**Five-finger robot hand, right hand, for lab and teaching robot arms**

**Who needs it and why**
- Research labs, universities and integrators who order from our catalogue. They want an arm to handle objects made for people, without building a hand themselves.
- A premium product: function comes first, but cost is still watched. 500 a year.

**What it must do**
- Each finger closes on its own. The thumb closes, and also swings across the palm through at least 80°.
- Each fingertip turns through at least 140° from open to fist.
- Any full movement takes 1.2 s or less, unloaded.
- Press with 0.45 kg (4.4 N) at a fingertip and 1 kg (9.8 N) at the thumb tip.
- Without power, hold 80 N on a straight fingertip, 80 N across the thumb, and 100 N on the first segment of a bent finger.

**Size and mass**
- 545 g.
- At most 220 mm from wrist end to fingertips. Palm at most 95 mm wide and 60 mm thick.

**What it fits**
- The arm's wrist socket takes a 47.2 mm pilot and a 49 mm flange on its rim. Four radial M3 screws sit 8 mm below the rim, 90° apart, the first 13° from the palm's direction toward the index finger.
- The arm's cable comes up the socket's middle: M8, four pins (IEC 61076-2-104), 24 V, 2 A, RS485.
- The arm has no room for any of the hand's drives.

**Environment**
- Dry indoor rooms, no washing down.

**Our shop**
- Milling, turning, 3D printing and an assembly bench. Regular suppliers for sheet metal, castings, forgings, extrusions, plastics and rubber, springs, gears, coatings and circuit boards.

**Design reasoning**

**What the loads mean inside a hand**

The 4.4 N press is a small load. The 80 N held without power sizes the fingers. It must not back-drive anything, so every drive has to lock itself or carry a brake. The mass limit argues against brakes, so I look for drives that lock by friction.

**Where the motors go**

The arm has no room for drives, which rules out cables pulled from the forearm. A motor at every joint would mean eleven motors of about 16.5 g, or 182 g, a third of the allowance. A 32 mm long motor also cannot lie across a finger when four fingers share 95 mm. I use six motors: one per finger in the palm, one inside the thumb, and one across the heel for the swing. Linkages move the remaining five joints.

The motors are 12 mm coreless units with planetary heads and encoders, about 101 g for six. Motors of 16 mm would fit the width. At the same length they weigh (16/12)² = 1.8 times as much, or 80 g more.

**A screw behind each knuckle**

Each finger has an M4 × 0.7 screw, and its nut pushes a 15 mm crank through a short link. The crank lies behind the knuckle, so the gripping side stays free. The thread's lead angle is about 3.6°. At a friction of 0.1 the friction angle is 5.7°, so the screw holds without power.

A bar from a fixed pin above the knuckle crosses the first segment to the palm side of the fingertip and curls it. Over 75° at the ring knuckle, the smallest travel, the fingertip turns 162°. No wire crosses a finger joint.

The coupling raises the load on the drive. On the straight index finger, the worst case, the tip moves as if on a lever of about 136 mm:

- Pressing: 4.4 N × 136 mm / 13.8 mm crank lever = 43 N at the nut. The closed middle finger needs about 30 N.
- Available: 2 mN m × 16 × 0.83 = 26.6 N mm. Through the 0.7 mm lead, at about 30% for thread and guides, that gives 71 N.
- Holding: 80 N × 136 mm / 13.8 mm = about 790 N.
- Speed: 26,000 rpm / 16 × 0.7 mm = 19 mm/s, for a stroke of 18.8 mm.

An F6-12M thrust ball bearing, good for 1,590 N at rest, takes the 790 N into a plate with four M1.6 screws whenever the nut stands just off its lower stop. The link pushes 5.5 mm off the screw's axis. Two dowels in the nut therefore run in slots in the bracket, so that the offset does not bend the screw. A light spring on each middle pivot keeps the play on one side in most poses; with the palm down, a nearly straight finger outweighs it.

**The thumb: one screw, one worm**

The thumb closes with the same kind of screw and a 25:1 head. Pressing 9.8 N at an effective 102 mm takes 1.0 N m. The drive gives 111 N × 16.5 mm = 1.8 N m.

For the swing I compare a crank with a worm. Over ±45° a crank's lever falls to 71% at the ends, while the worm's stays at 11.2 mm. The worm wins. A 60:1 head and 28 teeth give 1,680:1. The drive has about 1.0 N m, and 9.8 N at 79 mm needs 0.77 N m.

The worm's lead angle is 5.7°, close to the limit of locking. Its thrust therefore runs on plain bronze bushes, whose friction helps it lock; a ball bearing would remove that help. Across the open thumb, 80 N × 79 mm / 11.2 mm is about 560 N at the teeth. I estimate 165 MPa at the roots with two teeth sharing, and twice that if one bears alone.

**A chassis of milled aluminium**

A housing stands on a disc in the wrist collar and carries the worm, the thumb's shaft and the palm frame. The frame has four shallow channels that set the fingers' fan and the arch of the palm. At 500 hands a year, milling suits these parts. Their bores must stay in line, and a casting would need the same machining afterwards. The housing, brackets and thumb structure are 7075-T6; the frame, the collar and the core of the thumb's tip are 6061-T6. The brackets and thumb body are hard anodised, because nuts slide in them.

**Segments and skins**

The first finger segments combine a thin channel, a lug and a crank. They are milled from 7075-T6 and hard anodised, because their lugs turn between the brackets' cheeks. Cast in 420 stainless, the four would need less machining but weigh about 54 g more. The channel is cut from the fingertip's end, up to 33 mm deep, so its corners have a radius of 2.7 mm for a 5 mm cutter.

The 790 N at the nut bends the crank. If it were 6 mm wide throughout, 5.5 N m on a section modulus of 13.4 mm³ would give about 410 MPa beside the coupling bar's slot, too close to the yield strength of about 480 MPa. Its root is therefore as wide as the lug, 8.8 mm. The highest stress is now where the root ends: 4.7 N m on 13.3 mm³, or about 350 MPa. The fingertip cores are moulded in PA6-GF30 with silicone moulded onto them. Drive links and coupling bars are laser-cut from 1.5 mm hard 301. The coupling bar carries up to 780 N. It has a 1 mm kink, where pull and bending together make about 520 MPa.

The palm and back shells are moulded PC-ABS with walls of 1.8 and 1.6 mm and about 1.5° of draft on their side walls. TPU covers the palm and the first segments. The thumb's hard shell is narrower at its root end than in its middle, which would trap a mould core, so it is printed in PA12. A silicone sleeve and boot cover it, and a folded bellows closes the gap to the palm.

**Bought parts, power and leads**

Motors, thrust bearings, pivot bushes, dowels, shims, standard screws and the M8 socket are bought. The socket is nutted into a steel plate, so cable pull bypasses the wrist board. The main board sits behind the finger drives.

The motors run at 12 V, and the controller holds their sum to 3 A. That is 36 W, or about 40 W from the arm at 90% conversion, out of 48 W. Each motor has a six-wire lead. Only the thumb's lead crosses driven joints, the bend and the swing. One clip holds it on the thumb and one on the palm frame.

**Building and repairing it**

Each finger is built as a module with its own drive. Its screw is gauged and shimmed to a float of 0.01 to 0.06 mm. The worm drive goes into the housing first, followed by platform, frame, fingers and thumb. Boards, palm shell, thumb skins, back shell, collar and base follow.

Two screws and a plug release a finger, but the screws lie under the palm shell. That shell is threaded over the thumb, and the bellows is bonded to the boot, so a finger repair means first removing the back shell and the thumb's sleeve, boot and hard shell. I accept this in return for a closed thumb root.

**Check against the brief**

- Mass 545 g: missed. I estimate 564 g, 19 g over, even with the first finger segments in aluminium. Before release, the buyer must say whether the arm can carry the last 19 g.
- Length 220 mm: met, about 200 mm. Palm 95 × 60 mm: met, 83 × 51 mm.
- Fingertip turn 140°: met, 162° at the least. Thumb swing 80°: met, 90°.
- Movement in 1.2 s unloaded: met, about 1.0 s for the slowest.
- Press 4.4 N and 9.8 N: met by calculation, 71 N against 43 N at the finger nut and 1.8 against 1.0 N m at the thumb.
- 80 N on a straight fingertip: to be tested. The bearing has a factor of 2 and the cranks one of about 1.4; the guide dowels' seats, at an estimated 200 MPa, are the doubtful place. If they give, the dowels must be thicker than 2 mm.
- 80 N across the thumb: open until the root pivot is changed, then to be tested. I estimate that the thumb's rails yield near 120 N. Its hollow root pivot may see 390 MPa, more than the roughly 350 MPa assured for cold-drawn 303, so it needs a hardened steel such as 17-4PH. The wheel's teeth see 330 MPa if one bears alone, and a bronze grade that bears this must be named. Should the greased worm creep under the load, its lead angle must come down. There is no slip clutch.
- 100 N on a bent finger's first segment: met. At the far end of the longest one, 100 N × 39.5 mm / 9.6 mm is 410 N at the nut, about half the fingertip case, with about 100 MPa at the dowels' seats.
- Wrist socket: met, with a 47.2 mm pilot, a 49 mm flange and four M3 holes 8 mm below it, the first at 13° toward the index finger.
- M8 cable, RS485 and 48 W: met, with four pins for supply and bus, and about 40 W drawn.
- Dry rooms: met. The finger joints are open, so the hand must stay dry.
- 500 a year: the processes suit it. Cost: not costed; the milled parts need quotes before release.
- The bellows' folds may touch the housing at the ends of the swing. This needs trying on a sample; if they rub, the housing's 1.2 mm bevel must grow.

design.py (build123d, millimetres) builds the pieces and their assembly, and ends with product, the parts list, where each made piece names the folder of its shop programs. Its other words: bodies: what moves as one, the first standing still; joins: how the copies of a body hold; joints: a tree, each at 0 in the pose drawn; stops: copies that meet at the end of a range; loops: pins that close a linkage; couples: gears, screws, belts and cables; springs: their two ends; order: each copy with the way it comes from, and how far; show: about six seconds of the product at work; stands: false if it is held, hung or bolted down; mounted: what a wall, door or bench holds; slings: cloth or cord fast to two bodies; part_of: the larger machine; yearly: how many are made in a year; spec: the ratings, loads, sizes and flows of such a product; drives: what moves each axis; tools: tool points with their payload; harnesses: wires and cables with their ends, holds and runs, cut to length. Part 1 of 3:

FILE: design.py
"""Right robot hand: four linkage fingers and a swinging thumb, six motors and eleven joints."""

from functools import cache
from math import acos, asin, atan2, cos, degrees, dist, hypot, pi, radians, sin, sqrt, tan

from build123d import *


# Wrist: heights from the underside of the base, bearings in degrees from -y toward +x
COLLAR_D, COLLAR_BODY_D, COLLAR_GROOVE_D, COLLAR_BORE, COLLAR_THROAT = 49, 47.2, 43.6, 42, 27
COLLAR_FOOT, COLLAR_WEB, GROOVE_FOOT, PLATFORM_FOOT, GROOVE_TOP, COLLAR_TOP = 7, 15, 17, 18, 19, 21
COLLAR_HOLE_Z, COLLAR_HOLES, GROOVE_BREAK = 11, (13, 103, 193, 283), 0.3
WINDOW_W, WINDOW_H, WINDOW_R, WINDOW_BEVEL, WINDOW_BEARING = 6.6, 3.8, 1.1, 0.5, COLLAR_HOLES[0] + 45
MOUNT_THREAD, MOUNT_MOUTH_D = 3, 3.4
CATCH_W, CATCH_SLIT, CATCH_FOOT, BASE_PAD = 4.4, 0.9, COLLAR_HOLE_Z - WINDOW_H / 2 + 0.1, (56, 4.6, 0.3)
CATCH_BACK, CATCH_ROOT, CATCH_T, BARB, KEYWAY_D, KEYWAY_R, KEYWAY_TOP, KEYWAY_BEARING = 19.8, 13.5, 0.8, 0.35, 3.2, 20.4, 13, 215
BASE_D, BASE_FOOT_D, BASE_RIM_Z, BASE_TOP, BASE_WALL = 46, 33.6, 5, 14.5, 2
BASE_NOTCHES, BASE_KEYS, BASE_KEY_R = (-36, 65), ((66.5, 2.4), (90, 8), (121, 8)), 20
HOST_PORT_D, PORT_DISH, SPIGOT_PLAY = 13, (26, 2.5), 0.15  # the dish leaves room for the fingers on the cable's coupling nut
HOST_THREAD, HOST_FLAT, HOST_BODY_D, HOST_NOSE_L, HOST_BORE, HOST_NUT = 8, 3.5, 10, 8.6, (5.6, 6.5), (10, 2)  # M8 x 1, IEC 61076-2-104
HOST_PINS, HOST_PLATE_T = [(1.7, 0.5), (1.08, -1.45), (-1.7, 0.5), (-1.08, -1.45)], 1.2
PLATFORM_D, PLATFORM_T, PLATFORM_SCREW_R = 40, 4, 17
CABLE_PORT, CABLE_PORT_Y = (13, 6.4), 9
WRIST_BOARD_D, WRIST_POST_X = 26, 10

# Palm: height, little side, index side, palm, back, and how full the three kinds of corner are
PALM = [
    (21.1, 24.3, 24.3, 23.3, 23.3, 2.0, 2.0, 2.0),
    (23.2, 29.0, 28.5, 24.0, 23.2, 2.3, 2.0, 2.0),
    (25.5, 32.0, 31.5, 25.0, 23.1, 2.7, 2.1, 2.1),
    (28.5, 34.8, 34.3, 26.0, 23.0, 3.0, 2.1, 2.2),
    (32.0, 37.3, 36.6, 27.0, 22.9, 3.4, 2.1, 2.4),
    (36.0, 39.2, 38.2, 27.7, 22.8, 3.8, 2.1, 2.6),
    (41.0, 40.3, 39.3, 28.0, 22.7, 4.0, 2.1, 2.7),
    (46.0, 40.8, 40.1, 27.8, 22.6, 4.1, 2.1, 2.9),
    (52.0, 40.8, 40.6, 26.3, 22.5, 3.8, 2.0, 3.0),
    (57.0, 40.8, 40.9, 24.0, 22.4, 3.5, 1.9, 3.1),
    (63.0, 40.8, 41.2, 21.3, 22.3, 3.1, 1.9, 3.2),
    (70.0, 40.8, 41.6, 19.3, 22.3, 3.0, 2.2, 3.3),
    (80.0, 40.8, 42.0, 18.0, 22.3, 3.0, 2.9, 3.3),
    (90.0, 40.8, 42.2, 17.0, 22.3, 3.0, 3.2, 3.3),
    (101.0, 40.8, 42.2, 14.5, 22.4, 2.8, 3.2, 3.4),
    (111.0, 40.6, 42.0, 13.0, 22.4, 2.8, 3.2, 3.4),
    (124.0, 38.0, 39.0, 12.0, 19.0, 2.8, 3.2, 3.2),
]
SHELL_WALL, PALM_WALL, PALM_PAD_T, LIP_W, LIP_H, LIP_RUN, NECK = 1.6, 1.8, 0.7, 0.7, 1, (33, 99), (22.9, 21.3)
DRAFT, SHALLOW_DRAFT = 0.026, 0.011  # slopes of moulded walls and of low steps
BAND_H, SEAM_W = 0.6, 0.3
BANDS = [  # upper and lower edge, (x, z)
    ([(-45, 82.3), (-26, 84), (-11.5, 86.7), (8.5, 90.8), (24, 89.8), (36.5, 87)], [(-45, 79.3), (-26, 80), (-11.5, 83.2), (9, 86.6), (24, 85.7), (36.5, 83.4)]),
    ([(-45, 74.7), (-26, 76.2), (-11, 79.6), (9, 83.2), (24, 82.2), (36.3, 79.5)], [(-45, 71.7), (-25.5, 72.5), (-11, 75.6), (9, 79.3), (24, 78.5), (35.6, 76.1)]),
    ([(-45, 67.4), (-25, 69), (-10.5, 72), (1.4, 74.3)], [(-45, 64.3), (-24.5, 65.9), (-10, 68.7), (-1.4, 70.4)]),
    ([(-45, 60.2), (-23.5, 62.2), (-12.5, 64.4), (-3.8, 66.2)], [(-45, 53.6), (-24, 54.9), (-14, 57), (-5, 59)]),
]
PALM_SEAM = [(-45, 88.2), (-27, 89.8), (-12.5, 92.7), (8.5, 95.9), (33.5, 93.3), (45, 91.2)]
NOTCHES = [(-50, 92.4), (-20.5, 92.4), (-17.5, 100), (-12.5, 100), (-9.5, 98), (-1, 98.6), (2.5, 104), (19, 104), (22.5, 96.4), (34, 96.4), (50, 101)]
LITTLE_CHEEK = [(-12.5, 90), (-8, 94), (-4.6, 102), (-2, 105), (4, 105.6)]  # edge of the side wall, (y, z)
INDEX_CHEEK = [(-13, 94), (-9.5, 99), (-6.5, 109), (-4, 111.2), (4, 111.8)]
CHEEK_X = (-36, 37)
WEBS, WEB_BACK = [(-16.2, -13.2, -14.1, 100), (3.8, 17.6, -14, 104)], -7.6  # where the edge rolls back between the notches: from x, to x, y, z
ROOF = [(-48, 105), (-30, 111.5), (-9, 117.5), (11, 120.5), (30, 117.5), (48, 113)]  # top of the back shell at the seam, (x, z)
ROOF_FALL = [(-3, -0.4, 3), (5, 0.1, 5), (12, 1.2, 15), (18, 4, 36), (22.5, 8.8, 55), (26, 15, 64)]  # y, drop, slope
ROOF_FRONT = 11.5
CRANK_PLAY, CRANK_SLOT_W, CRANK_SLOT_Z, CRANK_FLARE = 0.5, 7.2, 4, 1.3  # the room round each crank in the back shell
SHELL_SCREWS = [(-17, 88), (-33.6, 57.6), (-4.8, 26.8)]
RECESS_D, BOSS_D, BOSS_FLOOR = 3.5, 5.6, 1.4

# Fingers: a knuckle's own frame has x along its pivot, z along the straight finger and y toward the back
RIDGE_Y = 0.5
FINGERS = {  # across the palm, height, toe-in, fan, bend as drawn, travel, proximal link, distal segment
    "index": (29.9, 109, -3, 2.3, 8, 78, "short", "long"),
    "middle": (10.4, 114, 0, 0, 22, 78, "long", "long"),
    "ring": (-9.4, 110, 4.5, -4.3, 35, 75, "long", "long"),
    "little": (-29.3, 104, 7, -5.9, 48, 76, "short", "short"),
}
PROXIMAL = {"short": 34.5, "long": 39.5}
STRAIGHT, DISTAL_STRAIGHT = -3, 26  # angles of the two segments when the hand is open
BRACKET_W, FORK_W, LUG_W, CHEEK_R = 14, 9, 8.8, 5.5
CROSSBAR_TOP, CROSSBAR_BACK = -5.4, -3
LINK_W, CHANNEL_W, TONGUE_W, EAR_R, LINK_BACK, CHANNEL_BACK = 15, 11.4, 11, 5, 6, 3.6
LINK_SHOULDER, LINK_NOTCH, LINK_BLOCK_TOP, HUB_R = 5.9, 11.2, 11.8, 4.6
PAD_W, PAD_GAP, PAD_SLOT, PAD_SLOT_FLARE, PAD_T = 12.8, 11.3, (3, 7.5), 0.9, (2.8, 1.4)
PAD_WEB_T, PAD_PIP, PAD_PIP_D = 1.3, (3.4, 14.2), 2.2
PIVOT_D, PIVOT_L, PIVOT_PLAY, HEAD_D, HEAD_H, HEAD_SLOT = 4, 14, 0.03, 5.8, 1.4, (1.1, 0.7)
PIVOT_THREAD, PIVOT_SCREW_L, PIVOT_BORE_L, RELIEF_W = 2.5, 4.5, 6.5, 1.3
WASHER_D, WASHER_T, EAR_RECESS_D = 8, 0.5, 8.3
BUSH_D, BUSH_L, BUSH_FLANGE = 5.5, 4, (9.5, 0.75)
PLASTIC_BORE = 4.04  # ISO 3547 plastic bushes are E10 when pressed in, and so run on m6 dowels
SPRING_WIRE, SPRING_D, SPRING_TURNS, SPRING_PITCH, SPRING_FREE = 0.45, 5.4, 7, 0.47, -45  # the last is the tip's angle at which it would be slack
SPRING_LEGS, SPRING_ROOM, TONGUE_BACK, TIP_BUSH_L = (7.5, 3.8), (4, 3.05, 4.3), 4.2, 3
PIN_TIGHT, PIN_FREE, LEAD_IN = 1.99, 2.03, 0.3  # reamed for ISO 8734 pins 2 m6
BAR_PIN_D, BAR_PIN_TIGHT, BAR_PIN_FREE = 2.5, 2.49, 2.53
ANCHOR, ANCHOR_R = (4.6, 7.7), 2.7
DISTAL_PIN = (-3.3, 7.5)
CRANK, CRANK_KNEE, CRANK_W, CRANK_R, CRANK_ROOT_R = (12.6, -8.1), (6.6, -6.1), 6, 2.3, 10.5  # as far as the last from the knuckle, the crank is as wide as the lug
CRANK_REACH, CRANK_SAW_ANGLE = hypot(*CRANK) + CRANK_R, -107
STRIP_T, STRIP_R, EYE_R, STRIP_SLOT, BAR_KINK = 1.5, 1.5, 2.3, 1.8, (8, 1)
DRIVE_LINK_L = {"finger": 24.8, "thumb": 23}
DISTAL = [  # along the segment, half width, palm side, back, fullness
    (1, 7.2, -5.8, 5.9, 2.7), (9, 7.6, -5.8, 7.1, 2.7), (15, 7.6, -4.9, 7.7, 2.6), (21, 7.4, -2.7, 8.2, 2.5), (26, 7.2, -1.4, 8.6, 2.4),
    (31, 7.1, -3.0, 8.2, 2.4), (37, 7.1, -5.3, 6.8, 2.5), (43, 6.9, -5.7, 4.7, 2.6), (46.5, 6.2, -4.6, 3.4, 2.6), (49, 4.8, -2.6, 2.4, 2.5), (50.2, 3.0, -0.8, 1.6, 2.3),
    (50.6, 1.0, 0.3, 0.8, 2.0),
]
DISTAL_ROOT = [(10, -1.7), (-10, 16.7)]  # slanted face that the tongue stands on
DISTAL_SEAM = [(-12, 15), (1.2, 15), (3, 28), (1.3, 39), (-2, 54)]
DISTAL_POCKETS, DISTAL_POCKET_X = [[(-2, 11.8), (1.9, 7.7), (8.5, 8.2), (8.5, 12.6)], [(2.7, 6.9), (4.8, 4.6), (8.5, 7.3)]], 4.4
DISTAL_SPINE = [(6, 11.5), (-2.6, 11.5), (-2.2, 17), (0.6, 25), (-2.8, 37), (-2.8, 46), (1.6, 46), (5.2, 37), (7, 27)]
DISTAL_HOLLOW = [(-30, 12.8), (5.2, 13.3), (6.2, 26), (5.6, 32), (3.4, 40.5), (-30, 41.3)]
SPINE_T, KEY_HOLE_D, HOLLOW_W, BAR_SLOT_W = 2, 1.8, 9.4, 2.4
KEY_HOLES = [(-0.9, 43.3), (-0.5, 37.5), (0.6, 32.5), (1.1, 21), (-0.1, 17.2)]  # the pad runs through them
SHORT_FROM, SHORT_SCALE, SHORT_LEAN = 12, 0.72, 0.2  # how the little finger's tip differs
NAIL, NAIL_DEPTH = (10.6, 34.5, 49), 0.2

# Screw drive: its own frame has z along the screw, from the face that takes the motor plate
SCREW_Y, FINGER_DRIVE_Z = 2, -44.8
MOTOR_D, GEARHEAD_L, MOTOR_L, ENCODER_L, PILOT_D, MOTOR_SHAFT_D = 12, 10, 32, 5, 4, 3
TANG_T, TANG_SLOT, SHAFT_SEAT_L = 1.2, (1.3, 1.6), 2
FACE_SCREW_CIRCLE, FACE_HEAD_D, FACE_HEAD_Z, FACE_THREAD_L = 9.5, 3, -0.2, 4.2
PLATE, PLATE_T, SPIGOT_H, PLATE_SCREW, PLATE_THREAD_L = (13.9, 14.9), 2, 0.8, (5.3, 5.8), 4.8
THRUST_BORE, THRUST_D, THRUST_H, THRUST_WASHER_T = 6, 12, 4.5, 1.3  # F6-12M, 1.59 kN at rest
SHIM_T, END_FLOAT = 0.3, 0.03  # each drive is gauged and takes 0.1 to 0.55 of shim, in steps of 0.05, to float by 0.01 to 0.06
FOOT_T, BRIDGE_T, BRIDGE_BACK = 6.8, 2.5, 2.6
BAY_FRONT, BAY_FLOOR, BAY_BACK, BAY = -7.5, -3.5, 8, {"finger": 27, "thumb": 19}
SCREW_D, SCREW_ROOT_D, LEAD, SCREW_COLLAR, STUB_END, THRUST_FACE = 4, 3.1, 0.7, (9.6, 1), SPIGOT_H + SHIM_T + 0.2, SPIGOT_H + SHIM_T + THRUST_H
END_BUSH, END_FLANGE_T, BUSH_MOUTH = {"bore": 2, "seat": 3.5, "flange": 5, "length": BRIDGE_T}, 0.5, 0.15
NUT_PIN_Y, NUT_ABOVE, NUT_BELOW, NUT_PLAY = 5.5, 2.6, 4.9, 0.05  # from the screw's axis and from the link's pin
NUT_FORK_Y, HORN_Y, HORN_TOP, GUIDE_PIN, GUIDE_PIN_L, GUIDE_W = 3.1, 2.8, 7, (4.6, 5), 6, 2.1
BRIDGE_GAP = 3.3  # from the link's pin to the bridge at the closed stop
CORNER_R, DEEP_CORNER_R, FORK_CORNER_R, SAW_D = 1.6, 2.7, 3.1, 20

# Thumb: the swing frame has y pointing along the thumb; the thumb's own frame starts at its bend axis
SWING_X, SWING_Y, SWING_BEARING, SWING_RANGE = 20.1, -26, 38, (-45, 45)
BEND_AXIS, THUMB_LEAN, THUMB_OPEN, THUMB_TRAVEL = (6.5, 51), 39, 50, 35
THUMB_CRANK, THUMB_ANCHOR = (18.1, 37.2), (11, 48.2)
THUMB_SCREW_Y, THUMB_DRIVE_Z, THUMB_L, TIP_PIN = 13, 34.8, 74, (-6.4, 0.5)
THUMB_BAR_R, THUMB_BAR_KINKS = 1.2, [(14, 1.5), (39, 1.9), (69, 1.6)]
RAIL_W, RAIL_GAP, RAIL_H, RAIL_BORE, RIB_GAP, RAIL_ROOT_R, THUMB_FORK_L, BODY_CHAMFER = 16, 13, 7.4, MOTOR_D + 0.3, 11, 0.5, 18, 1
PADDLE, PADDLE_W, PIP_HOLE = (7, 15), RAIL_GAP - 2 * WASHER_T - 0.2, (-2, 11.5, 3.5)
CARRIER_FOOT, CARRIER_TOP, CARRIER_BACK, CARRIER_TAIL = 34.1, 55.5, -3.8, (-8.5, 50)
THUMB_SEAM, SEAM_TILT, BOOT_RIM, BOOT_RIM_YAW, CUFF_L = 30.5, 15, 12.5, 8, 3
SLEEVE = [(24, 12.5, -1.2, 26.3, 2.3), (30, 11.4, 0.2, 25.6, 2.3), (45, 10.9, 0.8, 24.2, 2.3), (62, 10.6, 1.2, 23.5, 2.4), (75, 10.5, 1.1, 23.8, 2.5),
          (81, 10.3, 0.6, 22.8, 2.5), (87, 9.8, 0.2, 20.7, 2.4), (92.5, 8.5, 0.8, 17.8, 2.3), (96.5, 6.0, 3.0, 15.0, 2.1), (98.5, 3.0, 6.0, 12.0, 2.0), (99, 0.5, 8.5, 9.5, 2.0)]
BOOT = [(-17.2, 0.6, 11.3, 12.7, 2.0), (-16.7, 3.2, 8.3, 15.4, 2.0), (-15, 6.3, 4.5, 18.5, 2.0), (-11, 10.2, -0.5, 22, 2.1), (-5, 13.3, -5, 25, 2.2), (2, 15.3, -7, 26.6, 2.3),
        (10, 15.6, -6.2, 27.2, 2.3), (17, 14.2, -3.6, 27, 2.3), (24, 12.5, -1.2, 26.3, 2.3), (30, 11.4, 0.2, 25.6, 2.3), (35, 11.3, 0.4, 25.2, 2.3)]
THUMB_CORE = [(-15.9, 1.5, 10.3, 13.7, 2.0), (-14.2, 5.6, 5.1, 17.8, 2.0), (-10.4, 9.3, 0.3, 21.1, 2.1), (-4.6, 12.3, -4.1, 24, 2.2), (2, 14.3, -6, 25.6, 2.3),
              (10, 14.6, -5.2, 26.2, 2.3), (17, 13.2, -2.5, 26, 2.3), (24, 11.3, 0.1, 25.2, 2.3), (29, 10.2, 1.3, 24.5, 2.3), (45, 9.9, 1.8, 23.2, 2.3),
              (62, 9.6, 2.2, 22.5, 2.4), (74, 9.4, 2.3, 22.3, 2.5), (79, 8.6, 3.2, 20.5, 2.5)]  # the inside of both skins
FORM_WALL, FORM_GRIP, FORM_PLAY, FORM_ENDS, FORM_NOTCH, FORM_SCREW_T = 1, 0.1, 0.15, (-10, 68), -3, 1.5
FORM_BARB_TOP, FORM_BARB_H, FORM_BARB_CONE = 25.2, 0.5, (6, 17, 4)
THUMB_NAIL, THUMB_FACET = (13.6, 87, 97.5), [(23.7, 76.5), (20, 88.5)]
OPENING_BEARING, BELLOWS_MIDDLE = 33, 45.5
OPENING = [  # the thumb's opening as seen from that bearing: (across, z); its upper index side is widened to clear the boot
    (-14.9, 48), (-13.8, 59.5), (-10, 68), (-2.8, 73.5), (6, 75), (16, 73.5), (24, 67), (28.4, 56.5),
    (30.6, 45), (28.4, 34.5), (22, 27), (13.6, 24), (4, 23.6), (-4.8, 26), (-12.8, 34.7),
]
FOLDS, BORDER_W, RIM_LIP = 4, 1.6, (0.7, 0.5)
BELLOWS_WALL, FOLD_DEPTH, FOLD_ROUND, FOLD_SLACK, BEAD, SKIN_GRIP = 0.55, 2.3, 0.17, 1.06, (1.8, 0.9), 0.25

# Swing drive: its own frame has z along the worm, which is skewed so that its motor clears those of the fingers
MODULE, WHEEL_TEETH, WORM_PITCH_D, WORM_L, WORM_NECK_D, BACKLASH = 0.8, 28, 8, 8, 5.8, 0.08
WORM_Z, WORM_SKEW, WORM_MIDDLE, WORM_ROOM_D, SWING_MOTOR_L = 40.6, 4, 15, 10, 33.5
WORM_JOURNAL_D, TANG_ROOM, WORM_END_BUSH = 4, (8.5, 1.9), {"bore": 3, "seat": 4.5, "flange": 6, "length": 3}
WORM_BAY = WORM_MIDDLE + WORM_L / 2 + END_FLANGE_T - FOOT_T
WHEEL_W, WHEEL_D, THROAT_R, THROAT_W, SECTOR, WHEEL_TAIL, WHEEL_PLAY = 6, 24.7, 4, 3.7, 9 * 360 / WHEEL_TEETH, 8.3, 0.03
WHEEL_HOLE_D, WHEEL_HOLE_R, WHEEL_HOLE_ANGLE = 3.5, 6, 25
WHEEL_PIN_Y, WHEEL_PIN_L, STOP_PIN_Y, STOP_PIN_L, STOP_SLOT_W = 5.8, 12, -6.2, 10, 2.6
WHEEL_PITCH_R, LEAD_ANGLE = MODULE * WHEEL_TEETH / 2, degrees(atan2(MODULE, WORM_PITCH_D))
CENTRES, MESH_ANGLE = WHEEL_PITCH_R + WORM_PITCH_D / 2, WORM_SKEW - SWING_BEARING - 90

# Chassis
HOUSING_FRONT, HOUSING_BACK, HOUSING_LEFT, HOUSING_TOP, HEEL = -18.4, -4.5, -8.5, 64.3, (4, 6)
FLANGE_R, FLANGE_T, SPINE_FRONT, SPINE_LEFT, MOTOR_ROOM = 4, 3.5, -13.8, 9.9, (7.3, 20.4)
BRACE, BRACE_FRONT = [(HOUSING_LEFT, 26), (-7, 24.5), (0, 24.5), (7.5, 32.5), (7.5, 48), (2, 54), (HOUSING_LEFT, 54)], -21.6
WORM_BRIDGE_X, MOTOR_RELIEF, NOSE_BEVEL, RIM_RELIEF = 26.8, (23.6, -5.6), 1.2, (3, -17.5, 58.5)
SHAFT_FOOT, SHAFT_L, SHAFT_TIGHT, SHAFT_FREE = CARRIER_FOOT - BUSH_FLANGE[1] - FLANGE_T, 30, 3.99, 4.02  # reamed for ISO 8734 pins 4 m6
FOOT_SCREWS, FRAME_SCREWS = [(x, y) for x in (-4.8, 4.8) for y in (-13, 0.5)], [(x, z) for x in (-4.5, 6) for z in (55.6, 61.6)]
FRAME_FRONT, FRAME_BACK, FRAME_FOOT, FRAME_STEP = -11.4, -3.7, 48.6, 12
FRAME = [(-36, 54), (-29.5, 54), (-27, 63), (-11, 63), (-8.5, FRAME_FOOT), (FRAME_STEP, FRAME_FOOT), (FRAME_STEP, 66), (21, 66), (24, 71), (32, 74.3), (32, 94), (19, 99), (1, 99), (-19, 92), (-31, 88),
         (-31, 68), (-36, 62)]
FRAME_HOLES, FOOT_HOLLOW, LIGHTENING_D = [(-16.2, 76), (-11.5, 83.5), (1.7, 76.5), (1.7, 85), (1.7, 93.5), (19.5, 76), (19.5, 91)], (-6.2, 4.5), 7
BRACKET_SCREWS, BRACKET_SCREW_L, BRACKET_SCREW_SUNK = (-20, -33), (8, 8, 8, 6), (0.3, 1.5, 0.3, 0.3)  # their tips stay 0.6 or more under the slideway
POSTS, POST_L, SPACER_L, POST_AF = [(-16.4, 69.4), (-17.6, 83), (19.2, 69), (19.5, 83)], 15, 4, 3
BOARD_T, BOARD_Y = 1.2, FRAME_BACK + POST_L
BOARD = [(-29.5, 50), (32.5, 50), (32.5, 88), (-23, 88), (-23, 58), (-29.5, 58)]
BOARD_NOTCH_X, BOARD_NOTCH_W, BOARD_NOTCH_DEPTH = -8.6, 3.6, 2.5  # in the top edge of the board, where the ring finger's drive link swings

# Electrics: sockets on the main board as x, z and the angle of their mouth from straight down
SOCKET_Z, WRIST_PADS_Y, WRIST_PAD_PITCH = 53.4, 8.5, 1.7
MOTOR_SOCKETS = {"index": (27.2, SOCKET_Z, 0), "thumb": (17.3, SOCKET_Z, 0), "middle": (7.4, SOCKET_Z, 0), "ring": (-14.5, SOCKET_Z, 0),
                 "little": (-24.4, SOCKET_Z, 0), "thumb swing": (-19.6, 61.8, 90)}
WRIST_SOCKET, WRIST_NETS = (-3.55, SOCKET_Z), ["+24V", "+24V", "GND", "GND", "RS485_A", "RS485_B"]
CLIP_T, CLIP_W, CLIP_R, CLIP_CURL, CLIP_SCREW, CLIP_HOLE_L = 0.3, 3.6, 1.25, 280, 3.6, 4.7
LINER_BORE, LINER_L = 1.8, 4.6
THUMB_CLIP_AT, FRAME_CLIP_AT = (BRACKET_W / 2, 7.4, 20.2), (FRAME_STEP, -9.5, 57)  # their screws

ON_FLOOR, HANGING = (Align.CENTER, Align.CENTER, Align.MIN), (Align.CENTER, Align.CENTER, Align.MAX)


def turned(point, angle, about=(0, 0)):
    c, s = cos(radians(angle)), sin(radians(angle))
    return about[0] + point[0] * c - point[1] * s, about[1] + point[0] * s + point[1] * c


def heading(a, b):
    return degrees(atan2(b[1] - a[1], b[0] - a[0]))


def opposite(point):
    return [point, (-point[0], -point[1])]


def corners(point):
    return [(a * point[0], b * point[1]) for a in (1, -1) for b in (1, -1)]


def radial(bearing, radius, z):
    """A plane that looks outward from the wrist's axis."""
    out = Vector(*turned((0, -1), bearing))
    return Plane(out * radius + Vector(0, 0, z), x_dir=(*turned((1, 0), bearing), 0), z_dir=out)


def outline(points, radius=0, at=None):
    """A polygon whose corners are rounded: all, or those whose numbers are given."""
    area = sum(a[0] * b[1] - a[1] * b[0] for a, b in zip(points, [*points[1:], points[0]]))
    with BuildSketch() as shape:
        Polygon(*(points if area > 0 else points[::-1]), align=None)
        if radius:
            rounded = points if at is None else [points[k] for k in at]
            fillet([v for v in shape.vertices() if any(dist((v.X, v.Y), p) < 0.01 for p in rounded)], radius)
    return shape.sketch


def lever(*eyes):
    """Circles (x, y, radius), each joined to the next by their tangents."""
    with BuildSketch() as shape:
        for a, b in zip(eyes, eyes[1:]):
            way, spread = heading(a, b), degrees(acos((a[2] - b[2]) / dist(a[:2], b[:2])))
            add(outline([turned((eye[2], 0), way + side * spread, eye) for eye, side in ((a, -1), (b, -1), (b, 1), (a, 1))]))
        for x, y, radius in eyes:
            with Locations((x, y)):
                Circle(radius)
    return shape.sketch


def evened(rows, count):
    """Rows at even steps, on curves that pass through the given ones and never overshoot them."""
    steps = [hypot(b[0] - a[0], max(abs(v - u) for u, v in zip(a[1:], b[1:]))) for a, b in zip(rows, rows[1:])]
    rates = [[(v - u) / h for u, v in zip(a, b)] for a, b, h in zip(rows, rows[1:], steps)]
    slopes = [rates[0], *([2 * p * q / (p + q) if p * q > 0 else 0 for p, q in zip(a, b)] for a, b in zip(rates, rates[1:])), rates[-1]]
    out = []
    for i in range(count):
        s, k = i * sum(steps) / (count - 1), 0
        while k < len(steps) - 1 and s > steps[k]:
            s, k = s - steps[k], k + 1
        t, h = s / steps[k], steps[k]
        out.append([(1 + 2 * t) * (1 - t) ** 2 * a + t * (1 - t) ** 2 * h * p + t * t * (3 - 2 * t) * b + t * t * (t - 1) * h * q
                    for a, b, p, q in zip(rows[k], rows[k + 1], slopes[k], slopes[k + 1])])
    return out


def full(angle, fullness):
    """A point of the unit superellipse: fullness 2 is a circle, 4 nearly square."""
    c, s = turned((1, 0), angle)
    reach = (abs(c) ** fullness + abs(s) ** fullness) ** (-1 / fullness)
    return reach * c, reach * s


def limb(rows, count=20):
    """A smooth solid along z through oval sections."""
    sections = []
    for z, half, palm, back, fullness in evened(rows, count):
        unit = [full(225 + 15 * k, fullness) for k in range(24)]
        points = [(half * x, (palm + back) / 2 + (back - palm) / 2 * y, z) for x, y in unit]
        sections.append(Wire([Edge.make_spline(points, periodic=True, parameters=list(range(25)))]))
    return Solid.make_loft(sections)


@cache
def thumb_core(inset=0):
    """The room inside the thumb's skins, or a solid so far inside it."""
    return limb([(z, half - inset, palm + inset, back - inset, fullness) for z, half, palm, back, fullness in THUMB_CORE], 32)


def palm_rows(inset):
    """The palm's rows, moved inward square to the skin."""
    rows = evened(PALM, 26)
    near = [(rows[max(k - 1, 0)], rows[min(k + 1, len(rows) - 1)]) for k in range(len(rows))]
    return [(r[0], *(r[i] - inset * hypot(1, (b[i] - a[i]) / (b[0] - a[0])) for i in range(1, 5)), *r[5:]) for r, (a, b) in zip(rows, near)]


@cache
def palm_half(side, inset=0, past=0):
    """The solid palm (side -1) or back (side 1) of the hand, reaching past the seam by past and below the neck by a fifth of it."""
    sections = []
    for k, (z, left, right, front, back, full_left, full_right, full_back) in enumerate(palm_rows(inset)):
        depth, points = (back if side > 0 else front) + past, []
        for angle in range(0, 181, 10):
            x, y = full(angle, full_back if side > 0 else full_right if angle < 90 else full_left)
            points.append((x * ((right if x > 0 else left) - DRAFT * depth * y), side * (depth * y - past), z - (k == 0) * past / 5))
        ways = [Vector(-DRAFT, side * way, 0) * depth * radians(10) for way in (1, -1)]
        sections.append(Wire([Edge.make_spline(points, ways, parameters=list(range(19)), scale=False), Edge.make_line(points[-1], points[0])]))
    return Solid.make_loft(sections)


def hoop(points):
    return Wire([Edge.make_spline(points, periodic=True, parameters=list(range(len(points) + 1)))])


SWING = Pos(SWING_X, SWING_Y) * Rot(0, 0, SWING_BEARING + 180)
BEND = Pos(0, *BEND_AXIS) * Rot(-THUMB_LEAN, 0, 0)
THUMB = SWING * BEND
FINGER_DRIVE = Pos(0, SCREW_Y, FINGER_DRIVE_Z)
THUMB_DRIVE = Pos(0, THUMB_SCREW_Y, THUMB_DRIVE_Z) * Rot(0, 180, 0)
SWING_DRIVE = Pos(SWING_X, SWING_Y) * Rot(0, 0, WORM_SKEW) * Plane((-WORM_MIDDLE, CENTRES, WORM_Z), x_dir=(0, 1, 0), z_dir=(1, 0, 0)).location
KNUCKLES = {name: Pos(0, RIDGE_Y) * Rot(0, 0, toe) * Pos(across, 0, height) * Rot(0, fan, 0) for name, (across, height, toe, fan, *_) in FINGERS.items()}
OPENING_VIEW = radial(OPENING_BEARING, 0, 0)
THUMB_CLIP = Plane(THUMB_CLIP_AT, x_dir=(0, -1, 0), z_dir=(1, 0, 0)).location
FRAME_CLIP = Plane(FRAME_CLIP_AT, x_dir=(0, 1, 0), z_dir=(1, 0, 0)).location
FORM_SCREW = Plane((-BRACKET_W / 2, *THUMB_CLIP_AT[1:]), x_dir=(0, 1, 0), z_dir=(-1, 0, 0)).location
SEAM_PLANE = Plane(Pos(0, THUMB_SCREW_Y, THUMB_SEAM) * Rot(SEAM_TILT, 0, 0))
BOOT_MOUTH = Pos(0, BOOT_RIM, BELLOWS_MIDDLE) * Rot(0, 0, BOOT_RIM_YAW)
RIM_PLANE = Plane(BEND.inverse() * BOOT_MOUTH * Plane.XZ.location)


@cache
def opening_points(count=30):
    curve = hoop(OPENING)
    return [tuple(curve @ (k / count))[:2] for k in range(count)]


@cache
def opening_rim():
    """Points round the thumb's opening, each with the skin's normal and the way along the skin away from the opening."""
    hits = [max(palm_half(-1).find_intersection_points(Axis(OPENING_VIEW.from_local_coords(p), OPENING_VIEW.z_dir)), key=lambda hit: -hit[0].Y) for p in opening_points()]
    return [(p, normal, normal.cross(hits[(k + 1) % len(hits)][0] - hits[k - 1][0]).normalized()) for k, (p, normal) in enumerate(hits)]


def rim_hoop(up, out):
    return [p + normal * up + away * out for p, normal, away in opening_rim()]


def flattened(points, distance, spread):
    """The points carried along the opening's axis into a plane, and spread about their middle."""
    middle = sum(points, Vector()) / len(points)
    return [(middle + (p - middle) * spread).project_to_plane(OPENING_VIEW.offset(distance)) for p in points]


def opening_hoop(points):
    """A hoop in the frame whose z is the opening's axis."""
    return hoop([OPENING_VIEW.to_local_coords(p) for p in points])


def thumb_opening():
    inner, outer = rim_hoop(-3, 0), rim_hoop(2, 0)
    return Solid.make_loft([hoop(points) for points in (flattened(inner, 12, 0.3), inner, outer, flattened(outer, 110, 1.15))], ruled=True)


def knuckle_edge():
    """What lies above the palm shell's upper edge: the finger notches, and the sweep of the two side walls."""
    with BuildPart() as above:
        notches = outline([*NOTCHES, (50, 150), (-50, 150)], 2.5, range(1, len(NOTCHES) - 1))
        extrude(Pos(0, -60, -45 * DRAFT) * (Plane.XZ * notches), 63, dir=(0, 1, DRAFT))
        for x, cheek in zip(CHEEK_X, (LITTLE_CHEEK, INDEX_CHEEK)):
            wall = outline([*cheek, (cheek[-1][0], cheek[0][1])], 3, (1, 2, 3))
            extrude(Plane.YZ.offset(x) * wall, 20, dir=(x, 0, 0), mode=Mode.SUBTRACT)
    return above.part


def above_roof(depth):
    """What lies above the back shell's roof, or above a face so deep under it."""
    with BuildPart() as above:
        for y, drop, slope in ROOF_FALL:
            with BuildSketch(Plane.XZ.offset(depth * sin(radians(slope)) - y)):
                with BuildLine():
                    arch = Spline(*[(x, z - drop - depth * cos(radians(slope))) for x, z in ROOF])
                    Polyline(arch @ 1, (ROOF[-1][0], 140), (ROOF[0][0], 140), arch @ 0)
                make_face()
        loft()
    return above.part


def roof_opening():
    """The room that knuckles and cranks take out of the back shell's roof."""
    edge = [(-38.4, -2), (-37.7, ROOF_FRONT - 4)]
    for knuckle in reversed(KNUCKLES.values()):
        left, right = ((knuckle * Pos(side * CRANK_SLOT_W / 2, CRANK_REACH + CRANK_PLAY, CRANK_SLOT_Z)).position for side in (-1, 1))
        front = ROOF_FRONT + knuckle.position.Y - 2
        edge += [(left.X - CRANK_FLARE, front), (left.X, left.Y), (right.X, right.Y), (right.X + CRANK_FLARE, front)]
    with BuildPart() as room:
        extrude(Plane.XY.offset(95) * outline([*edge, (38.2, ROOF_FRONT - 3), (39.2, -2)]), 35)
        add(above_roof(SHELL_WALL + 0.6), mode=Mode.INTERSECT)
    return room.part


def crank_room():
    """What a crank sweeps round its knuckle, with its clearance. At the index finger it reaches into the back shell's wall."""
    half, reach = CRANK_W / 2 + CRANK_PLAY, CRANK_REACH + CRANK_PLAY
    with BuildPart() as room:
        revolve(outline([(-half - CRANK_FLARE, 0), (half + CRANK_FLARE, 0), (half, reach), (-half, reach)], CRANK_PLAY, (2, 3)), Axis.X)
    return room.part


def neck():
    """What both shells leave free at the wrist: the bore, and draft on their lower face."""
    foot, rise = PALM[0][0] + 0.02, 30 * SHALLOW_DRAFT
    with BuildPart() as room:
        with BuildSketch(Plane.XY.offset(foot - 1)):
            Ellipse(*NECK)
        extrude(amount=4)
        extrude(Plane.YZ * outline([(-30, foot + rise), (0, foot), (30, foot + rise), (30, 0), (-30, 0)]), 30, both=True)
    return room.part


def palm_screw_seats():
    """Planes on which the palm shell's bosses bear, looking out of the palm."""
    return [Plane((x, FRAME_FRONT if z > FRAME_FOOT else BRACE_FRONT, z), x_dir=(1, 0, 0), z_dir=(0, -1, 0)) for x, z in SHELL_SCREWS]


def post_seats(y):
    return [Plane((x, y, z), x_dir=(1, 0, 0), z_dir=(0, 1, 0)) for x, z in POSTS]


def recesses(seats, head, hole, floor=BOSS_FLOOR):
    with BuildPart() as pins:
        with Locations(*seats):
            Cylinder(hole / 2, 2 * BOSS_FLOOR + 1)
            with Locations((0, 0, floor)):
                Cone(head / 2 - 0.1, head / 2 + 0.2, 16, align=ON_FLOOR)
    return pins.part


def lips(outer, inner, run, y0, y1):
    """Two strips along the side seam, between two depths under the skin."""
    with BuildPart() as strips:
        with BuildSketch(Plane.XZ.offset(-y1)):
            for column, side in ((1, -1), (2, 1)):
                with BuildLine():
                    a, b = (Spline(*[(side * row[column], row[0]) for row in palm_rows(inset)]) for inset in (outer, inner))
                    Line(a @ 0, b @ 0)
                    Line(a @ 1, b @ 1)
                make_face()
            with Locations((0, sum(run) / 2)):
                Rectangle(100, run[1] - run[0], mode=Mode.INTERSECT)
        extrude(amount=y1 - y0)
    return strips.part


def sized(points, size):
    """Points (y, z) of the distal segment; the short one is shorter and straighter beyond its root."""
    if size == "long":
        return list(points)
    return [(y + SHORT_LEAN * SHORT_SCALE * max(z - SHORT_FROM, 0), z - (1 - SHORT_SCALE) * max(z - SHORT_FROM, 0)) for y, z in points]


@cache
def distal_body(size):
    rows = []
    for z, half, palm, back, fullness in DISTAL:
        (y0, along), (y1, _) = sized([(palm, z), (back, z)], size)
        rows.append((along, half - 0.05 * (z - along), y0, y1, fullness))
    return limb(rows)


def wedge(width, taper):
    """A slab along z that is so wide at y = 0, and widens (taper 1) or narrows (taper -1) toward the palm."""
    with BuildPart() as slab:
        extrude(outline([(side * (width / 2 - taper * DRAFT * y), y) for side, y in ((1, 12), (-1, 12), (-1, -30), (1, -30))]), 60, both=True)
    return slab.part


def distal_skin(size):
    with BuildPart() as skin:
        add(distal_body(size))
        extrude(Plane.YZ * outline([*DISTAL_ROOT, (-10, -5), (10, -5)]), 10, both=True, mode=Mode.SUBTRACT)
    return skin.part


def distal_hollow(size):
    """The room that cores out a distal segment from the palm side; the pad fills it."""
    with BuildPart() as room:
        extrude(Plane.YZ * outline(sized(DISTAL_HOLLOW, size), 1, (1, 2, 3, 4)), HOLLOW_W, both=True)
        add(wedge(HOLLOW_W, 1), mode=Mode.INTERSECT)
    return room.part


def pulp_zone(size):
    """The part of a distal segment that is soft; its faces lean both ways from the middle, for draft."""
    with BuildPart() as zone:
        seam = Plane.YZ * outline(sized([*DISTAL_SEAM, (-16, 54)], size), 3.5, (1, 2, 3))
        for side in (1, -1):
            extrude(seam, 10, dir=(side, DRAFT, -DRAFT))
        add(distal_hollow(size))
    return zone.part


def spine(size):
    with BuildPart() as rib:
        with BuildSketch(Plane.YZ):
            add(outline(sized(DISTAL_SPINE, size), 1, (2, 3, 4, 5)))
        extrude(amount=SPINE_T, both=True)
        add(wedge(SPINE_T, -1), mode=Mode.INTERSECT)
    return rib.part


def key_holes(size):
    return cross_holes(*[(*at, KEY_HOLE_D) for at in sized(KEY_HOLES, size)])


def bar_slot():
    """The coupling bar's room in a distal core, widening toward the palm."""
    y, z = DISTAL_PIN
    with BuildPart() as slot:
        extrude(Plane.YZ * outline([(-30, -6), (0.5, -6), (0.5, 1), (4.8, 6), (4.8, z + 2.8), (-30, z + 6)], 1.5, (3, 4)), 3, both=True)
        add(wedge(BAR_SLOT_W, 1), mode=Mode.INTERSECT)
    return slot.part


def spring_room():
    """The opening spring's room round the pivot in a distal core, widening toward the palm."""
    width, floor, top = SPRING_ROOM
    with BuildPart() as room:
        extrude(Plane.YZ * outline([(-30, -6), (1.3, -6), (floor, -0.8), (floor, top), (-30, top + 30 * DRAFT)]), width, both=True)
        add(wedge(width + 2 * floor * DRAFT, 1), mode=Mode.INTERSECT)
    return room.part


def nail(body, width, start, end, middle):
    """The thin layer that a nail lies below the skin; middle is a line (y, z) inside the finger."""
    with BuildPart() as layer:
        with BuildSketch(Plane.XZ):
            with Locations((0, (start + end) / 2)):
                plate = Rectangle(width, end - start)
            fillet(plate.vertices().group_by(Axis.Y)[-1], width * 0.45)
            fillet(vertices().group_by(Axis.Y)[0], width * 0.3)
        extrude(amount=40, both=True)
        extrude(Plane.YZ * outline([*middle, (39, middle[1][1]), (39, middle[0][1])]), 20, both=True, mode=Mode.INTERSECT)
        add(Pos(0, -NAIL_DEPTH, 0) * body, mode=Mode.SUBTRACT)
    return layer.part


def drive_seats(bay, bush=END_BUSH, depth=FOOT_T + 0.2):
    """Bores of a drive: its bearing, its end bush and the four tapped holes for the motor plate."""
    with BuildPart() as seats:
        Cylinder(THRUST_D / 2, depth, align=ON_FLOOR)
        Cone(THRUST_D / 2 + LEAD_IN, THRUST_D / 2, LEAD_IN, align=ON_FLOOR)
        with Locations((0, 0, FOOT_T + bay - 0.1)):
            Cylinder(bush["seat"] / 2, bush["length"] + 0.6, align=ON_FLOOR)
        with Locations(*corners(PLATE_SCREW)):
            Cylinder(0.8, PLATE_THREAD_L + 0.6, align=ON_FLOOR)
    return seats.part


def nut_bay(bay):
    """The pocket that a slider nut runs in, the slots for its guide pins, and the drive link's way past the bridge."""
    top = FOOT_T + bay
    low, high = FOOT_T + NUT_BELOW + GUIDE_PIN[1] - 0.3, top - BRIDGE_GAP + GUIDE_PIN[1]
    with BuildPart() as room:
        with BuildSketch(Plane.XZ.offset(-BAY_FLOOR)):
            with Locations((0, FOOT_T + bay / 2)):
                RectangleRounded(FORK_W, bay, CORNER_R)
        extrude(amount=-15)
        with Locations((0, BRIDGE_BACK, top)):
            Box(FORK_W, 10, 2 * BRIDGE_T + 1, align=(Align.CENTER, Align.MIN, Align.CENTER))
        with BuildSketch(Plane.YZ):
            with Locations((GUIDE_PIN[0], (low + high) / 2)):
                SlotCenterToCenter(high - low, GUIDE_W, rotation=90)
        extrude(amount=BRACKET_W / 2, both=True)
        add(drive_seats(bay))
    return room.part


def cross_holes(*holes):
    """Through holes along x: (y, z, diameter)."""
    with BuildPart() as drills:
        with BuildSketch(Plane.YZ):
            for y, z, d in holes:
                with Locations((y, z)):
                    Circle(d / 2)
        extrude(amount=10, both=True)
    return drills.part


def lead_in(d):
    """The chamfer of a bore that enters along -z."""
    with BuildPart() as cone:
        Cone(d / 2 - LEAD_IN, d / 2 + LEAD_IN, 2 * LEAD_IN, align=HANGING)
    return cone.part


def mouths(width, y=0, z=0):
    """Both ends of a bore along x through a piece so wide."""
    return [Pos(side * width / 2, y, z) * Rot(0, 90 * side, 0) for side in (1, -1)]


def pin_holes(width, *holes):
    """Holes along x through a piece so wide, each with a lead-in on the side where its pin enters."""
    with BuildPart() as drills:
        add(cross_holes(*holes))
        for y, z, d in holes:
            add(mouths(width, y, z)[0] * lead_in(d))
    return drills.part


def countersink(thread, above=0.6):
    """Clearance hole and seat of an ISO 10642 screw that enters along -z."""
    head, hole = 1.12 * thread, thread / 2 + 0.1
    with BuildPart() as seat:
        revolve(Plane.XZ * outline([(0, -9), (hole, -9), (hole, hole - head), (head + above, above), (0, above)]))
    return seat.part


def bar_length(size):
    return dist(turned(ANCHOR, -STRAIGHT), turned(DISTAL_PIN, DISTAL_STRAIGHT, (0, PROXIMAL[size])))


def tip_angle(size, bend):
    """The distal segment's angle from the straight finger, as the coupling bar sets it."""
    middle = turned((0, PROXIMAL[size]), bend)
    reach, arm = dist(middle, ANCHOR), hypot(*DISTAL_PIN)
    return heading(middle, ANCHOR) - degrees(acos((reach**2 + arm**2 - bar_length(size) ** 2) / (2 * reach * arm))) - heading((0, 0), DISTAL_PIN) + 360


def in_thumb(point):
    """A point (y, z) of the carrier, in the thumb's frame."""
    return turned((point[0] - BEND_AXIS[0], point[1] - BEND_AXIS[1]), THUMB_LEAN)


def bracket_screw_seats():
    """Planes under the frame's front face, square to the bracket that each screw holds."""
    seats = []
    for knuckle, sunk in zip(KNUCKLES.values(), BRACKET_SCREW_SUNK):
        for z in BRACKET_SCREWS:
            seat = Plane(knuckle * Pos(0, 0, z) * Rot(90, 0, 0))
            seats.append(seat.offset((FRAME_FRONT - seat.origin.Y) / seat.z_dir.Y - sunk))
    return seats


TIP_BAR_END = (THUMB_SCREW_Y + TIP_PIN[0], THUMB_L + TIP_PIN[1])
THUMB_BAR_L = dist(in_thumb(THUMB_ANCHOR), TIP_BAR_END)
FACE_SCREW = (0, FACE_SCREW_CIRCLE / 2)
KEYWAY = turned((0, -KEYWAY_R), KEYWAY_BEARING)
WHEEL_HOLES = [turned((WHEEL_HOLE_R, 0), MESH_ANGLE + side * WHEEL_HOLE_ANGLE) for side in (1, -1)]
PLATFORM_SCREWS = [turned((PLATFORM_SCREW_R, 0), 45 + 90 * k) for k in range(4)]


# Skin


def pad_zone(lift):
    """What the pad takes of the palm's wall, up to so far above the seam."""
    with BuildPart() as zone:
        with BuildSketch(Plane.XZ.offset(-0.2)):
            with BuildLine():
                seam = Spline(*[(x, z + lift) for x, z in PALM_SEAM])
                Polyline(seam @ 1, (PALM_SEAM[-1][0], 0), (PALM_SEAM[0][0], 0), seam @ 0)
            make_face()
        extrude(amount=32, dir=(0, -1, SHALLOW_DRAFT * lift / abs(lift)))
        add(palm_half(-1, PALM_PAD_T, 0.4), mode=Mode.SUBTRACT)
    return zone.part


def make_palm_shell():
    with BuildPart() as room:
        add(palm_half(-1, PALM_WALL, 1))
        with Locations(*palm_screw_seats()):
            Cone(BOSS_D / 2, BOSS_D / 2 + 16 * DRAFT, 16, align=ON_FLOOR, mode=Mode.SUBTRACT)
    with BuildPart() as shell:
        add(palm_half(-1))
        for tool in (pad_zone(SEAM_W / 2), room.part, neck(), knuckle_edge(), thumb_opening(), recesses(palm_screw_seats(), RECESS_D, 1.8)):
            add(tool, mode=Mode.SUBTRACT)
        add(lips(SHELL_WALL - LIP_W - 0.05, SHELL_WALL - 0.05, LIP_RUN, -0.3, LIP_H))
        add(webs())
    return shell.part


def webs():
    with BuildPart() as rolled:
        for left, right, y, z in WEBS:
            section = [(y + 1, z - 1.6), (y + 1, z - 0.2), (y + 2.6, z + 0.9), (WEB_BACK, z + 1.3), (WEB_BACK, z + 0.1), (y + 3, z - 0.5)]
            extrude(Plane.YZ.offset(left) * outline(section, 2, (2,)), right - left)
    return rolled.part


def make_palm_pad():
    with BuildPart() as bands:
        with BuildSketch(Plane.XZ.offset(0.2)) as drawn:
            for upper, lower in BANDS:
                with BuildLine():
                    Spline(*upper)
                    Spline(*lower)
                    Line(upper[0], lower[0])
                    Line(upper[-1], lower[-1])
                make_face()
            fillet(drawn.vertices().filter_by_position(Axis.X, -10, 40), 0.9)
        for lean, mode in ((SHALLOW_DRAFT, Mode.ADD), (-SHALLOW_DRAFT, Mode.INTERSECT)):
            extrude(drawn.sketch, 30, dir=(0, -1, lean), mode=mode)
        add(palm_half(-1, -BAND_H), mode=Mode.INTERSECT)
    with BuildPart() as pad:
        add(palm_half(-1))
        add(bands.part)
        add(pad_zone(-SEAM_W / 2), mode=Mode.INTERSECT)
        for tool in (neck(), thumb_opening(), recesses(palm_screw_seats(), RECESS_D, 1.8)):
            add(tool, mode=Mode.SUBTRACT)
    return pad.part

def make_back_shell():
    seats = post_seats(BOARD_Y + BOARD_T + SPACER_L)
    with BuildPart() as room:
        add(palm_half(1, SHELL_WALL, 1))
        add(above_roof(SHELL_WALL), mode=Mode.SUBTRACT)
        with Locations(*seats):
            Cone(3.3, 3.3 + 8 * DRAFT, 8, align=ON_FLOOR, mode=Mode.SUBTRACT)
    with BuildPart() as shell:
        add(palm_half(1))
        for tool in (above_roof(0), room.part, neck(), roof_opening(), KNUCKLES["index"] * crank_room(), recesses(seats, 4.3, 2.2)):
            add(tool, mode=Mode.SUBTRACT)
        add(lips(SHELL_WALL - LIP_W - 0.15, SHELL_WALL + 1, (LIP_RUN[0] - 0.3, LIP_RUN[1] + 0.3), -1, LIP_H + 0.2), mode=Mode.SUBTRACT)
    return shell.part


def bar_way(length):
    """The slot through which the coupling bar enters a proximal link from the back."""
    with BuildPart() as slot:
        extrude(Plane.YZ * outline([(4.3, -0.4), (6.5, -5.5), (12, -5.5), (12, length / 2 + 1.3), (-2.4, length / 2 + 1.3), (-2.4, 12.5)]), BAR_SLOT_W / 2, both=True)
        fillet(slot.edges().filter_by(Axis.Y).group_by(Axis.Z)[-1], 1.1)
    return slot.part


def pad_slot(length):
    """The notch that the coupling bar swings into, in the pad and in the web under it."""
    top, mouth = length - PAD_GAP, PAD_SLOT[0] / 2 + PAD_SLOT_FLARE
    with BuildPart() as slot:
        with BuildSketch(Plane.XZ):
            with Locations((0, top)):
                SlotOverall(2 * PAD_SLOT[1], PAD_SLOT[0], rotation=90)
                RegularPolygon(mouth, 4)
        extrude(amount=10)
    return slot.part


def pip_seats():
    """Places on a proximal link's palm side where the pad's two pips go in, looking inward."""
    return [Pos(way * PAD_PIP[0], -EAR_R, PAD_PIP[1]) * Rot(-90, 0, 0) for way in (1, -1)]


def proximal_body(length):
    """The link without its bores. Its channel is milled from the fingertip's end."""
    side = [(-EAR_R, length), (-EAR_R, LINK_SHOULDER), (-2.2, LINK_SHOULDER), (3, LINK_NOTCH - 0.3), (LINK_BACK, LINK_NOTCH), (EAR_R, length)]
    with BuildPart() as link:
        with BuildSketch(Plane.YZ):
            with BuildLine():
                Polyline(*side)
                ThreePointArc(side[-1], (0, length + EAR_R), side[0])
            make_face()
        extrude(amount=LINK_W / 2, both=True)
        flanks = link.faces().filter_by(Axis.X)
        fillet([e for e in flanks.edges() if e.center().Z > LINK_BLOCK_TOP], 0.7)
        for z, back, radius in ((LINK_SHOULDER - 1, LINK_BACK + 0.3, 4.2), (length + EAR_R + 1, EAR_R - 0.1, 1.6)):  # rounded back
            with BuildSketch(Plane.XY.offset(z)):
                with Locations((0, back - 10)):
                    RectangleRounded(LINK_W + 0.1, 20, radius)
        loft(mode=Mode.INTERSECT)
        with BuildSketch(Plane.XY.offset(LINK_BLOCK_TOP)):
            with Locations((0, CHANNEL_BACK)):
                RectangleRounded(CHANNEL_W, CHANNEL_BACK + EAR_R - PAD_WEB_T, DEEP_CORNER_R, align=(Align.CENTER, Align.MAX))
        extrude(amount=length, mode=Mode.SUBTRACT)
        with Locations((0, 0, length - EAR_R)):
            Box(CHANNEL_W, 20, 20, align=ON_FLOOR, mode=Mode.SUBTRACT)
        with Locations((0, 0, length - PAD_GAP)):  # below this, a web bears the whole pad
            Box(CHANNEL_W, 10, 20, align=(Align.CENTER, Align.MAX, Align.MIN), mode=Mode.SUBTRACT)
        add(pad_slot(length), mode=Mode.SUBTRACT)
        with Locations(*pip_seats()):
            Cylinder(PAD_PIP_D / 2, 2 * PAD_WEB_T, align=ON_FLOOR, mode=Mode.SUBTRACT)
        with BuildSketch(Plane.YZ):
            Circle(HUB_R)
            add(outline([(-HUB_R, 0), (HUB_R, 0), (2.2, 6), (2.2, LINK_NOTCH), (-HUB_R, LINK_NOTCH)]))
        extrude(amount=LUG_W / 2, both=True)
        with BuildSketch(Plane.YZ):  # crank
            add(lever((0, 0, CRANK_R), (*CRANK_KNEE, CRANK_R), (*CRANK, CRANK_R)))
            add(outline([(0, 0), (0, -HUB_R), (4, -HUB_R - 0.2)]))
        extrude(amount=CRANK_W / 2, both=True)
        with BuildSketch(Plane.YZ):  # the crank's root
            add(lever((0, 0, CRANK_R), (*CRANK_KNEE, CRANK_R), (*CRANK, CRANK_R)))
            Circle(CRANK_ROOT_R, mode=Mode.INTERSECT)
        extrude(amount=LUG_W / 2, both=True)
        add(bar_way(length), mode=Mode.SUBTRACT)
    return link.part


def proximal_link(length):
    with BuildPart() as link:
        add(proximal_body(length))
        with BuildSketch(Plane.YZ):
            with Locations(crank_saw()):
                Circle(SAW_D / 2)
        extrude(amount=STRIP_SLOT / 2, both=True, mode=Mode.SUBTRACT)
        add(cross_holes((0, 0, BUSH_D), (0, length, PIVOT_D)), mode=Mode.SUBTRACT)
        add(pin_holes(CRANK_W, (*CRANK, PIN_TIGHT)), mode=Mode.SUBTRACT)
        with Locations(*mouths(LUG_W)):
            add(lead_in(BUSH_D), mode=Mode.SUBTRACT)
        with Locations(*[(way * LINK_W / 2, 0, length) for way in (1, -1)]):
            Cylinder(EAR_RECESS_D / 2, LINK_W - PIVOT_L, rotation=(0, 90, 0), mode=Mode.SUBTRACT)
    return link.part


def crank_saw():
    """Where the slitting saw stands when it has cut the crank's fork, whose floor clears the drive link at the closed stop."""
    return turned((SAW_D / 2 - 3, 0), CRANK_SAW_ANGLE, CRANK)


def make_proximal_link_long():
    return proximal_link(PROXIMAL["long"])


def make_proximal_link_short():
    return proximal_link(PROXIMAL["short"])


def proximal_pad(length):
    low, top = LINK_SHOULDER, length - PAD_GAP
    with BuildPart() as pad:
        with BuildSketch(Plane.XZ.offset(EAR_R)):
            add(outline([(-PAD_W / 2, low), (PAD_W / 2, low), (PAD_W / 2, top), (-PAD_W / 2, top)], 2.2, (0, 1)))
        extrude(amount=PAD_T[0] + 0.5, taper=5)
        crown = [(-EAR_R - PAD_T[0], low), (-EAR_R - PAD_T[1], top), (-12, top), (-12, low)]
        extrude(Plane.YZ * outline(crown), PAD_W, both=True, mode=Mode.SUBTRACT)
        fillet(pad.faces().sort_by(Axis.Y)[0].edges().sort_by(Axis.Z)[:-1], 0.8)
        with Locations(*pip_seats()):
            Cone(PAD_PIP_D / 2 - 0.05, PAD_PIP_D / 2 - 0.2, PAD_WEB_T - 0.1, align=ON_FLOOR)
        add(pad_slot(length), mode=Mode.SUBTRACT)
    return pad.part


def make_proximal_pad_long():
    return proximal_pad(PROXIMAL["long"])


def make_proximal_pad_short():
    return proximal_pad(PROXIMAL["short"])


@cache
def distal_moulding(size):
    (_, start), (_, end) = sized([(0, NAIL[1]), (0, NAIL[2])], size)
    with BuildPart() as core:
        add(distal_skin(size))
        add(nail(distal_body(size), NAIL[0], start, end, sized([(3, 30), (0.6, 52)], size)), mode=Mode.SUBTRACT)
        with BuildSketch(Plane.YZ):
            add(lever((0, 0, HUB_R - 0.3), (-3.2, 9, 3)))
            add(outline([(0, 0), (TONGUE_BACK, 0), (TONGUE_BACK, 4.9), (-1, 10)]))
        extrude(amount=TONGUE_W / 2, both=True, taper=1)
        add(pulp_zone(size), mode=Mode.SUBTRACT)
        add(spine(size))
        for side in (1, -1):
            for points in DISTAL_POCKETS:
                pocket = Plane.YZ.offset(side * DISTAL_POCKET_X) * outline(points, 0.3)
                extrude(pocket if side > 0 else -pocket.face(), 4, taper=-1, mode=Mode.SUBTRACT)
        add(bar_slot(), mode=Mode.SUBTRACT)
        add(spring_room(), mode=Mode.SUBTRACT)
        add(cross_holes((0, 0, PIVOT_D + 0.4), (*DISTAL_PIN, BAR_PIN_D - 0.05)), mode=Mode.SUBTRACT)
        with Locations(*mouths(TONGUE_W)):  # each bush lies between a shoulder and an ear of the link
            Cylinder((BUSH_D - 0.05) / 2, TIP_BUSH_L, align=HANGING, mode=Mode.SUBTRACT)
            add(lead_in(BUSH_D), mode=Mode.SUBTRACT)
    return core.part


def distal_core(size):
    with BuildPart() as core:
        add(distal_moulding(size))
        add(key_holes(size), mode=Mode.SUBTRACT)
    return core.part


def make_distal_core_long():
    return distal_core("long")


def make_distal_core_short():
    return distal_core("short")


def fingertip_pad(size):
    with BuildPart() as pad:
        add(distal_skin(size))
        add(pulp_zone(size), mode=Mode.INTERSECT)
        add(spine(size) - key_holes(size), mode=Mode.SUBTRACT)
    return pad.part


def make_fingertip_pad_long():
    return fingertip_pad("long")


def make_fingertip_pad_short():
    return fingertip_pad("short")


def paddle(grip=0.0):
    """The side outline of the thumb tip's core."""
    return lever((0, 0, RAIL_H / 2 + 0.5 - grip), (-2, PADDLE[1] - PADDLE[0] / 2, PADDLE[0] / 2 - grip))


def make_thumb_sleeve():
    skin = limb(SLEEVE, 24)
    with BuildPart() as pocket:  # it grips the tip's core, and two pips catch in the core's hole
        extrude(Plane.YZ * paddle(SKIN_GRIP), PADDLE_W / 2 - SKIN_GRIP, both=True)
        with Locations(*mouths(PADDLE_W + 1.8, *PIP_HOLE[:2])):
            Sphere(PIP_HOLE[2] / 2 + 0.2, mode=Mode.SUBTRACT)
    with BuildPart() as sleeve:
        add(skin)
        add(nail(skin, *THUMB_NAIL, [(12, 80), (9, 100)]), mode=Mode.SUBTRACT)
        extrude(Plane.YZ * outline([*THUMB_FACET, (30, 92), (30, 70)]), 12, both=True, mode=Mode.SUBTRACT)
        split(bisect_by=SEAM_PLANE)
        add(thumb_core(), mode=Mode.SUBTRACT)
        add(Pos(0, THUMB_SCREW_Y, THUMB_L) * pocket.part, mode=Mode.SUBTRACT)
    return sleeve.part


def boot_outside():
    with BuildPart() as bulb:
        add(limb(BOOT))
        for plane in (SEAM_PLANE, RIM_PLANE):
            split(bisect_by=plane, keep=Keep.BOTTOM)
    return bulb.part


def boot_barb():
    """The ridge round the thumb's shell that the boot snaps over. Its catching face is a cone, square to the wall."""
    with BuildPart() as ridge:
        add(thumb_core(-FORM_BARB_H))
        with Locations((0, THUMB_SCREW_Y, FORM_BARB_TOP)):
            Cone(*FORM_BARB_CONE, align=HANGING, mode=Mode.INTERSECT)
    return ridge.part


def make_thumb_boot():
    with BuildPart() as boot:
        add(boot_outside())
        add(thumb_core(), mode=Mode.SUBTRACT)
        add(boot_barb(), mode=Mode.SUBTRACT)
    return boot.part
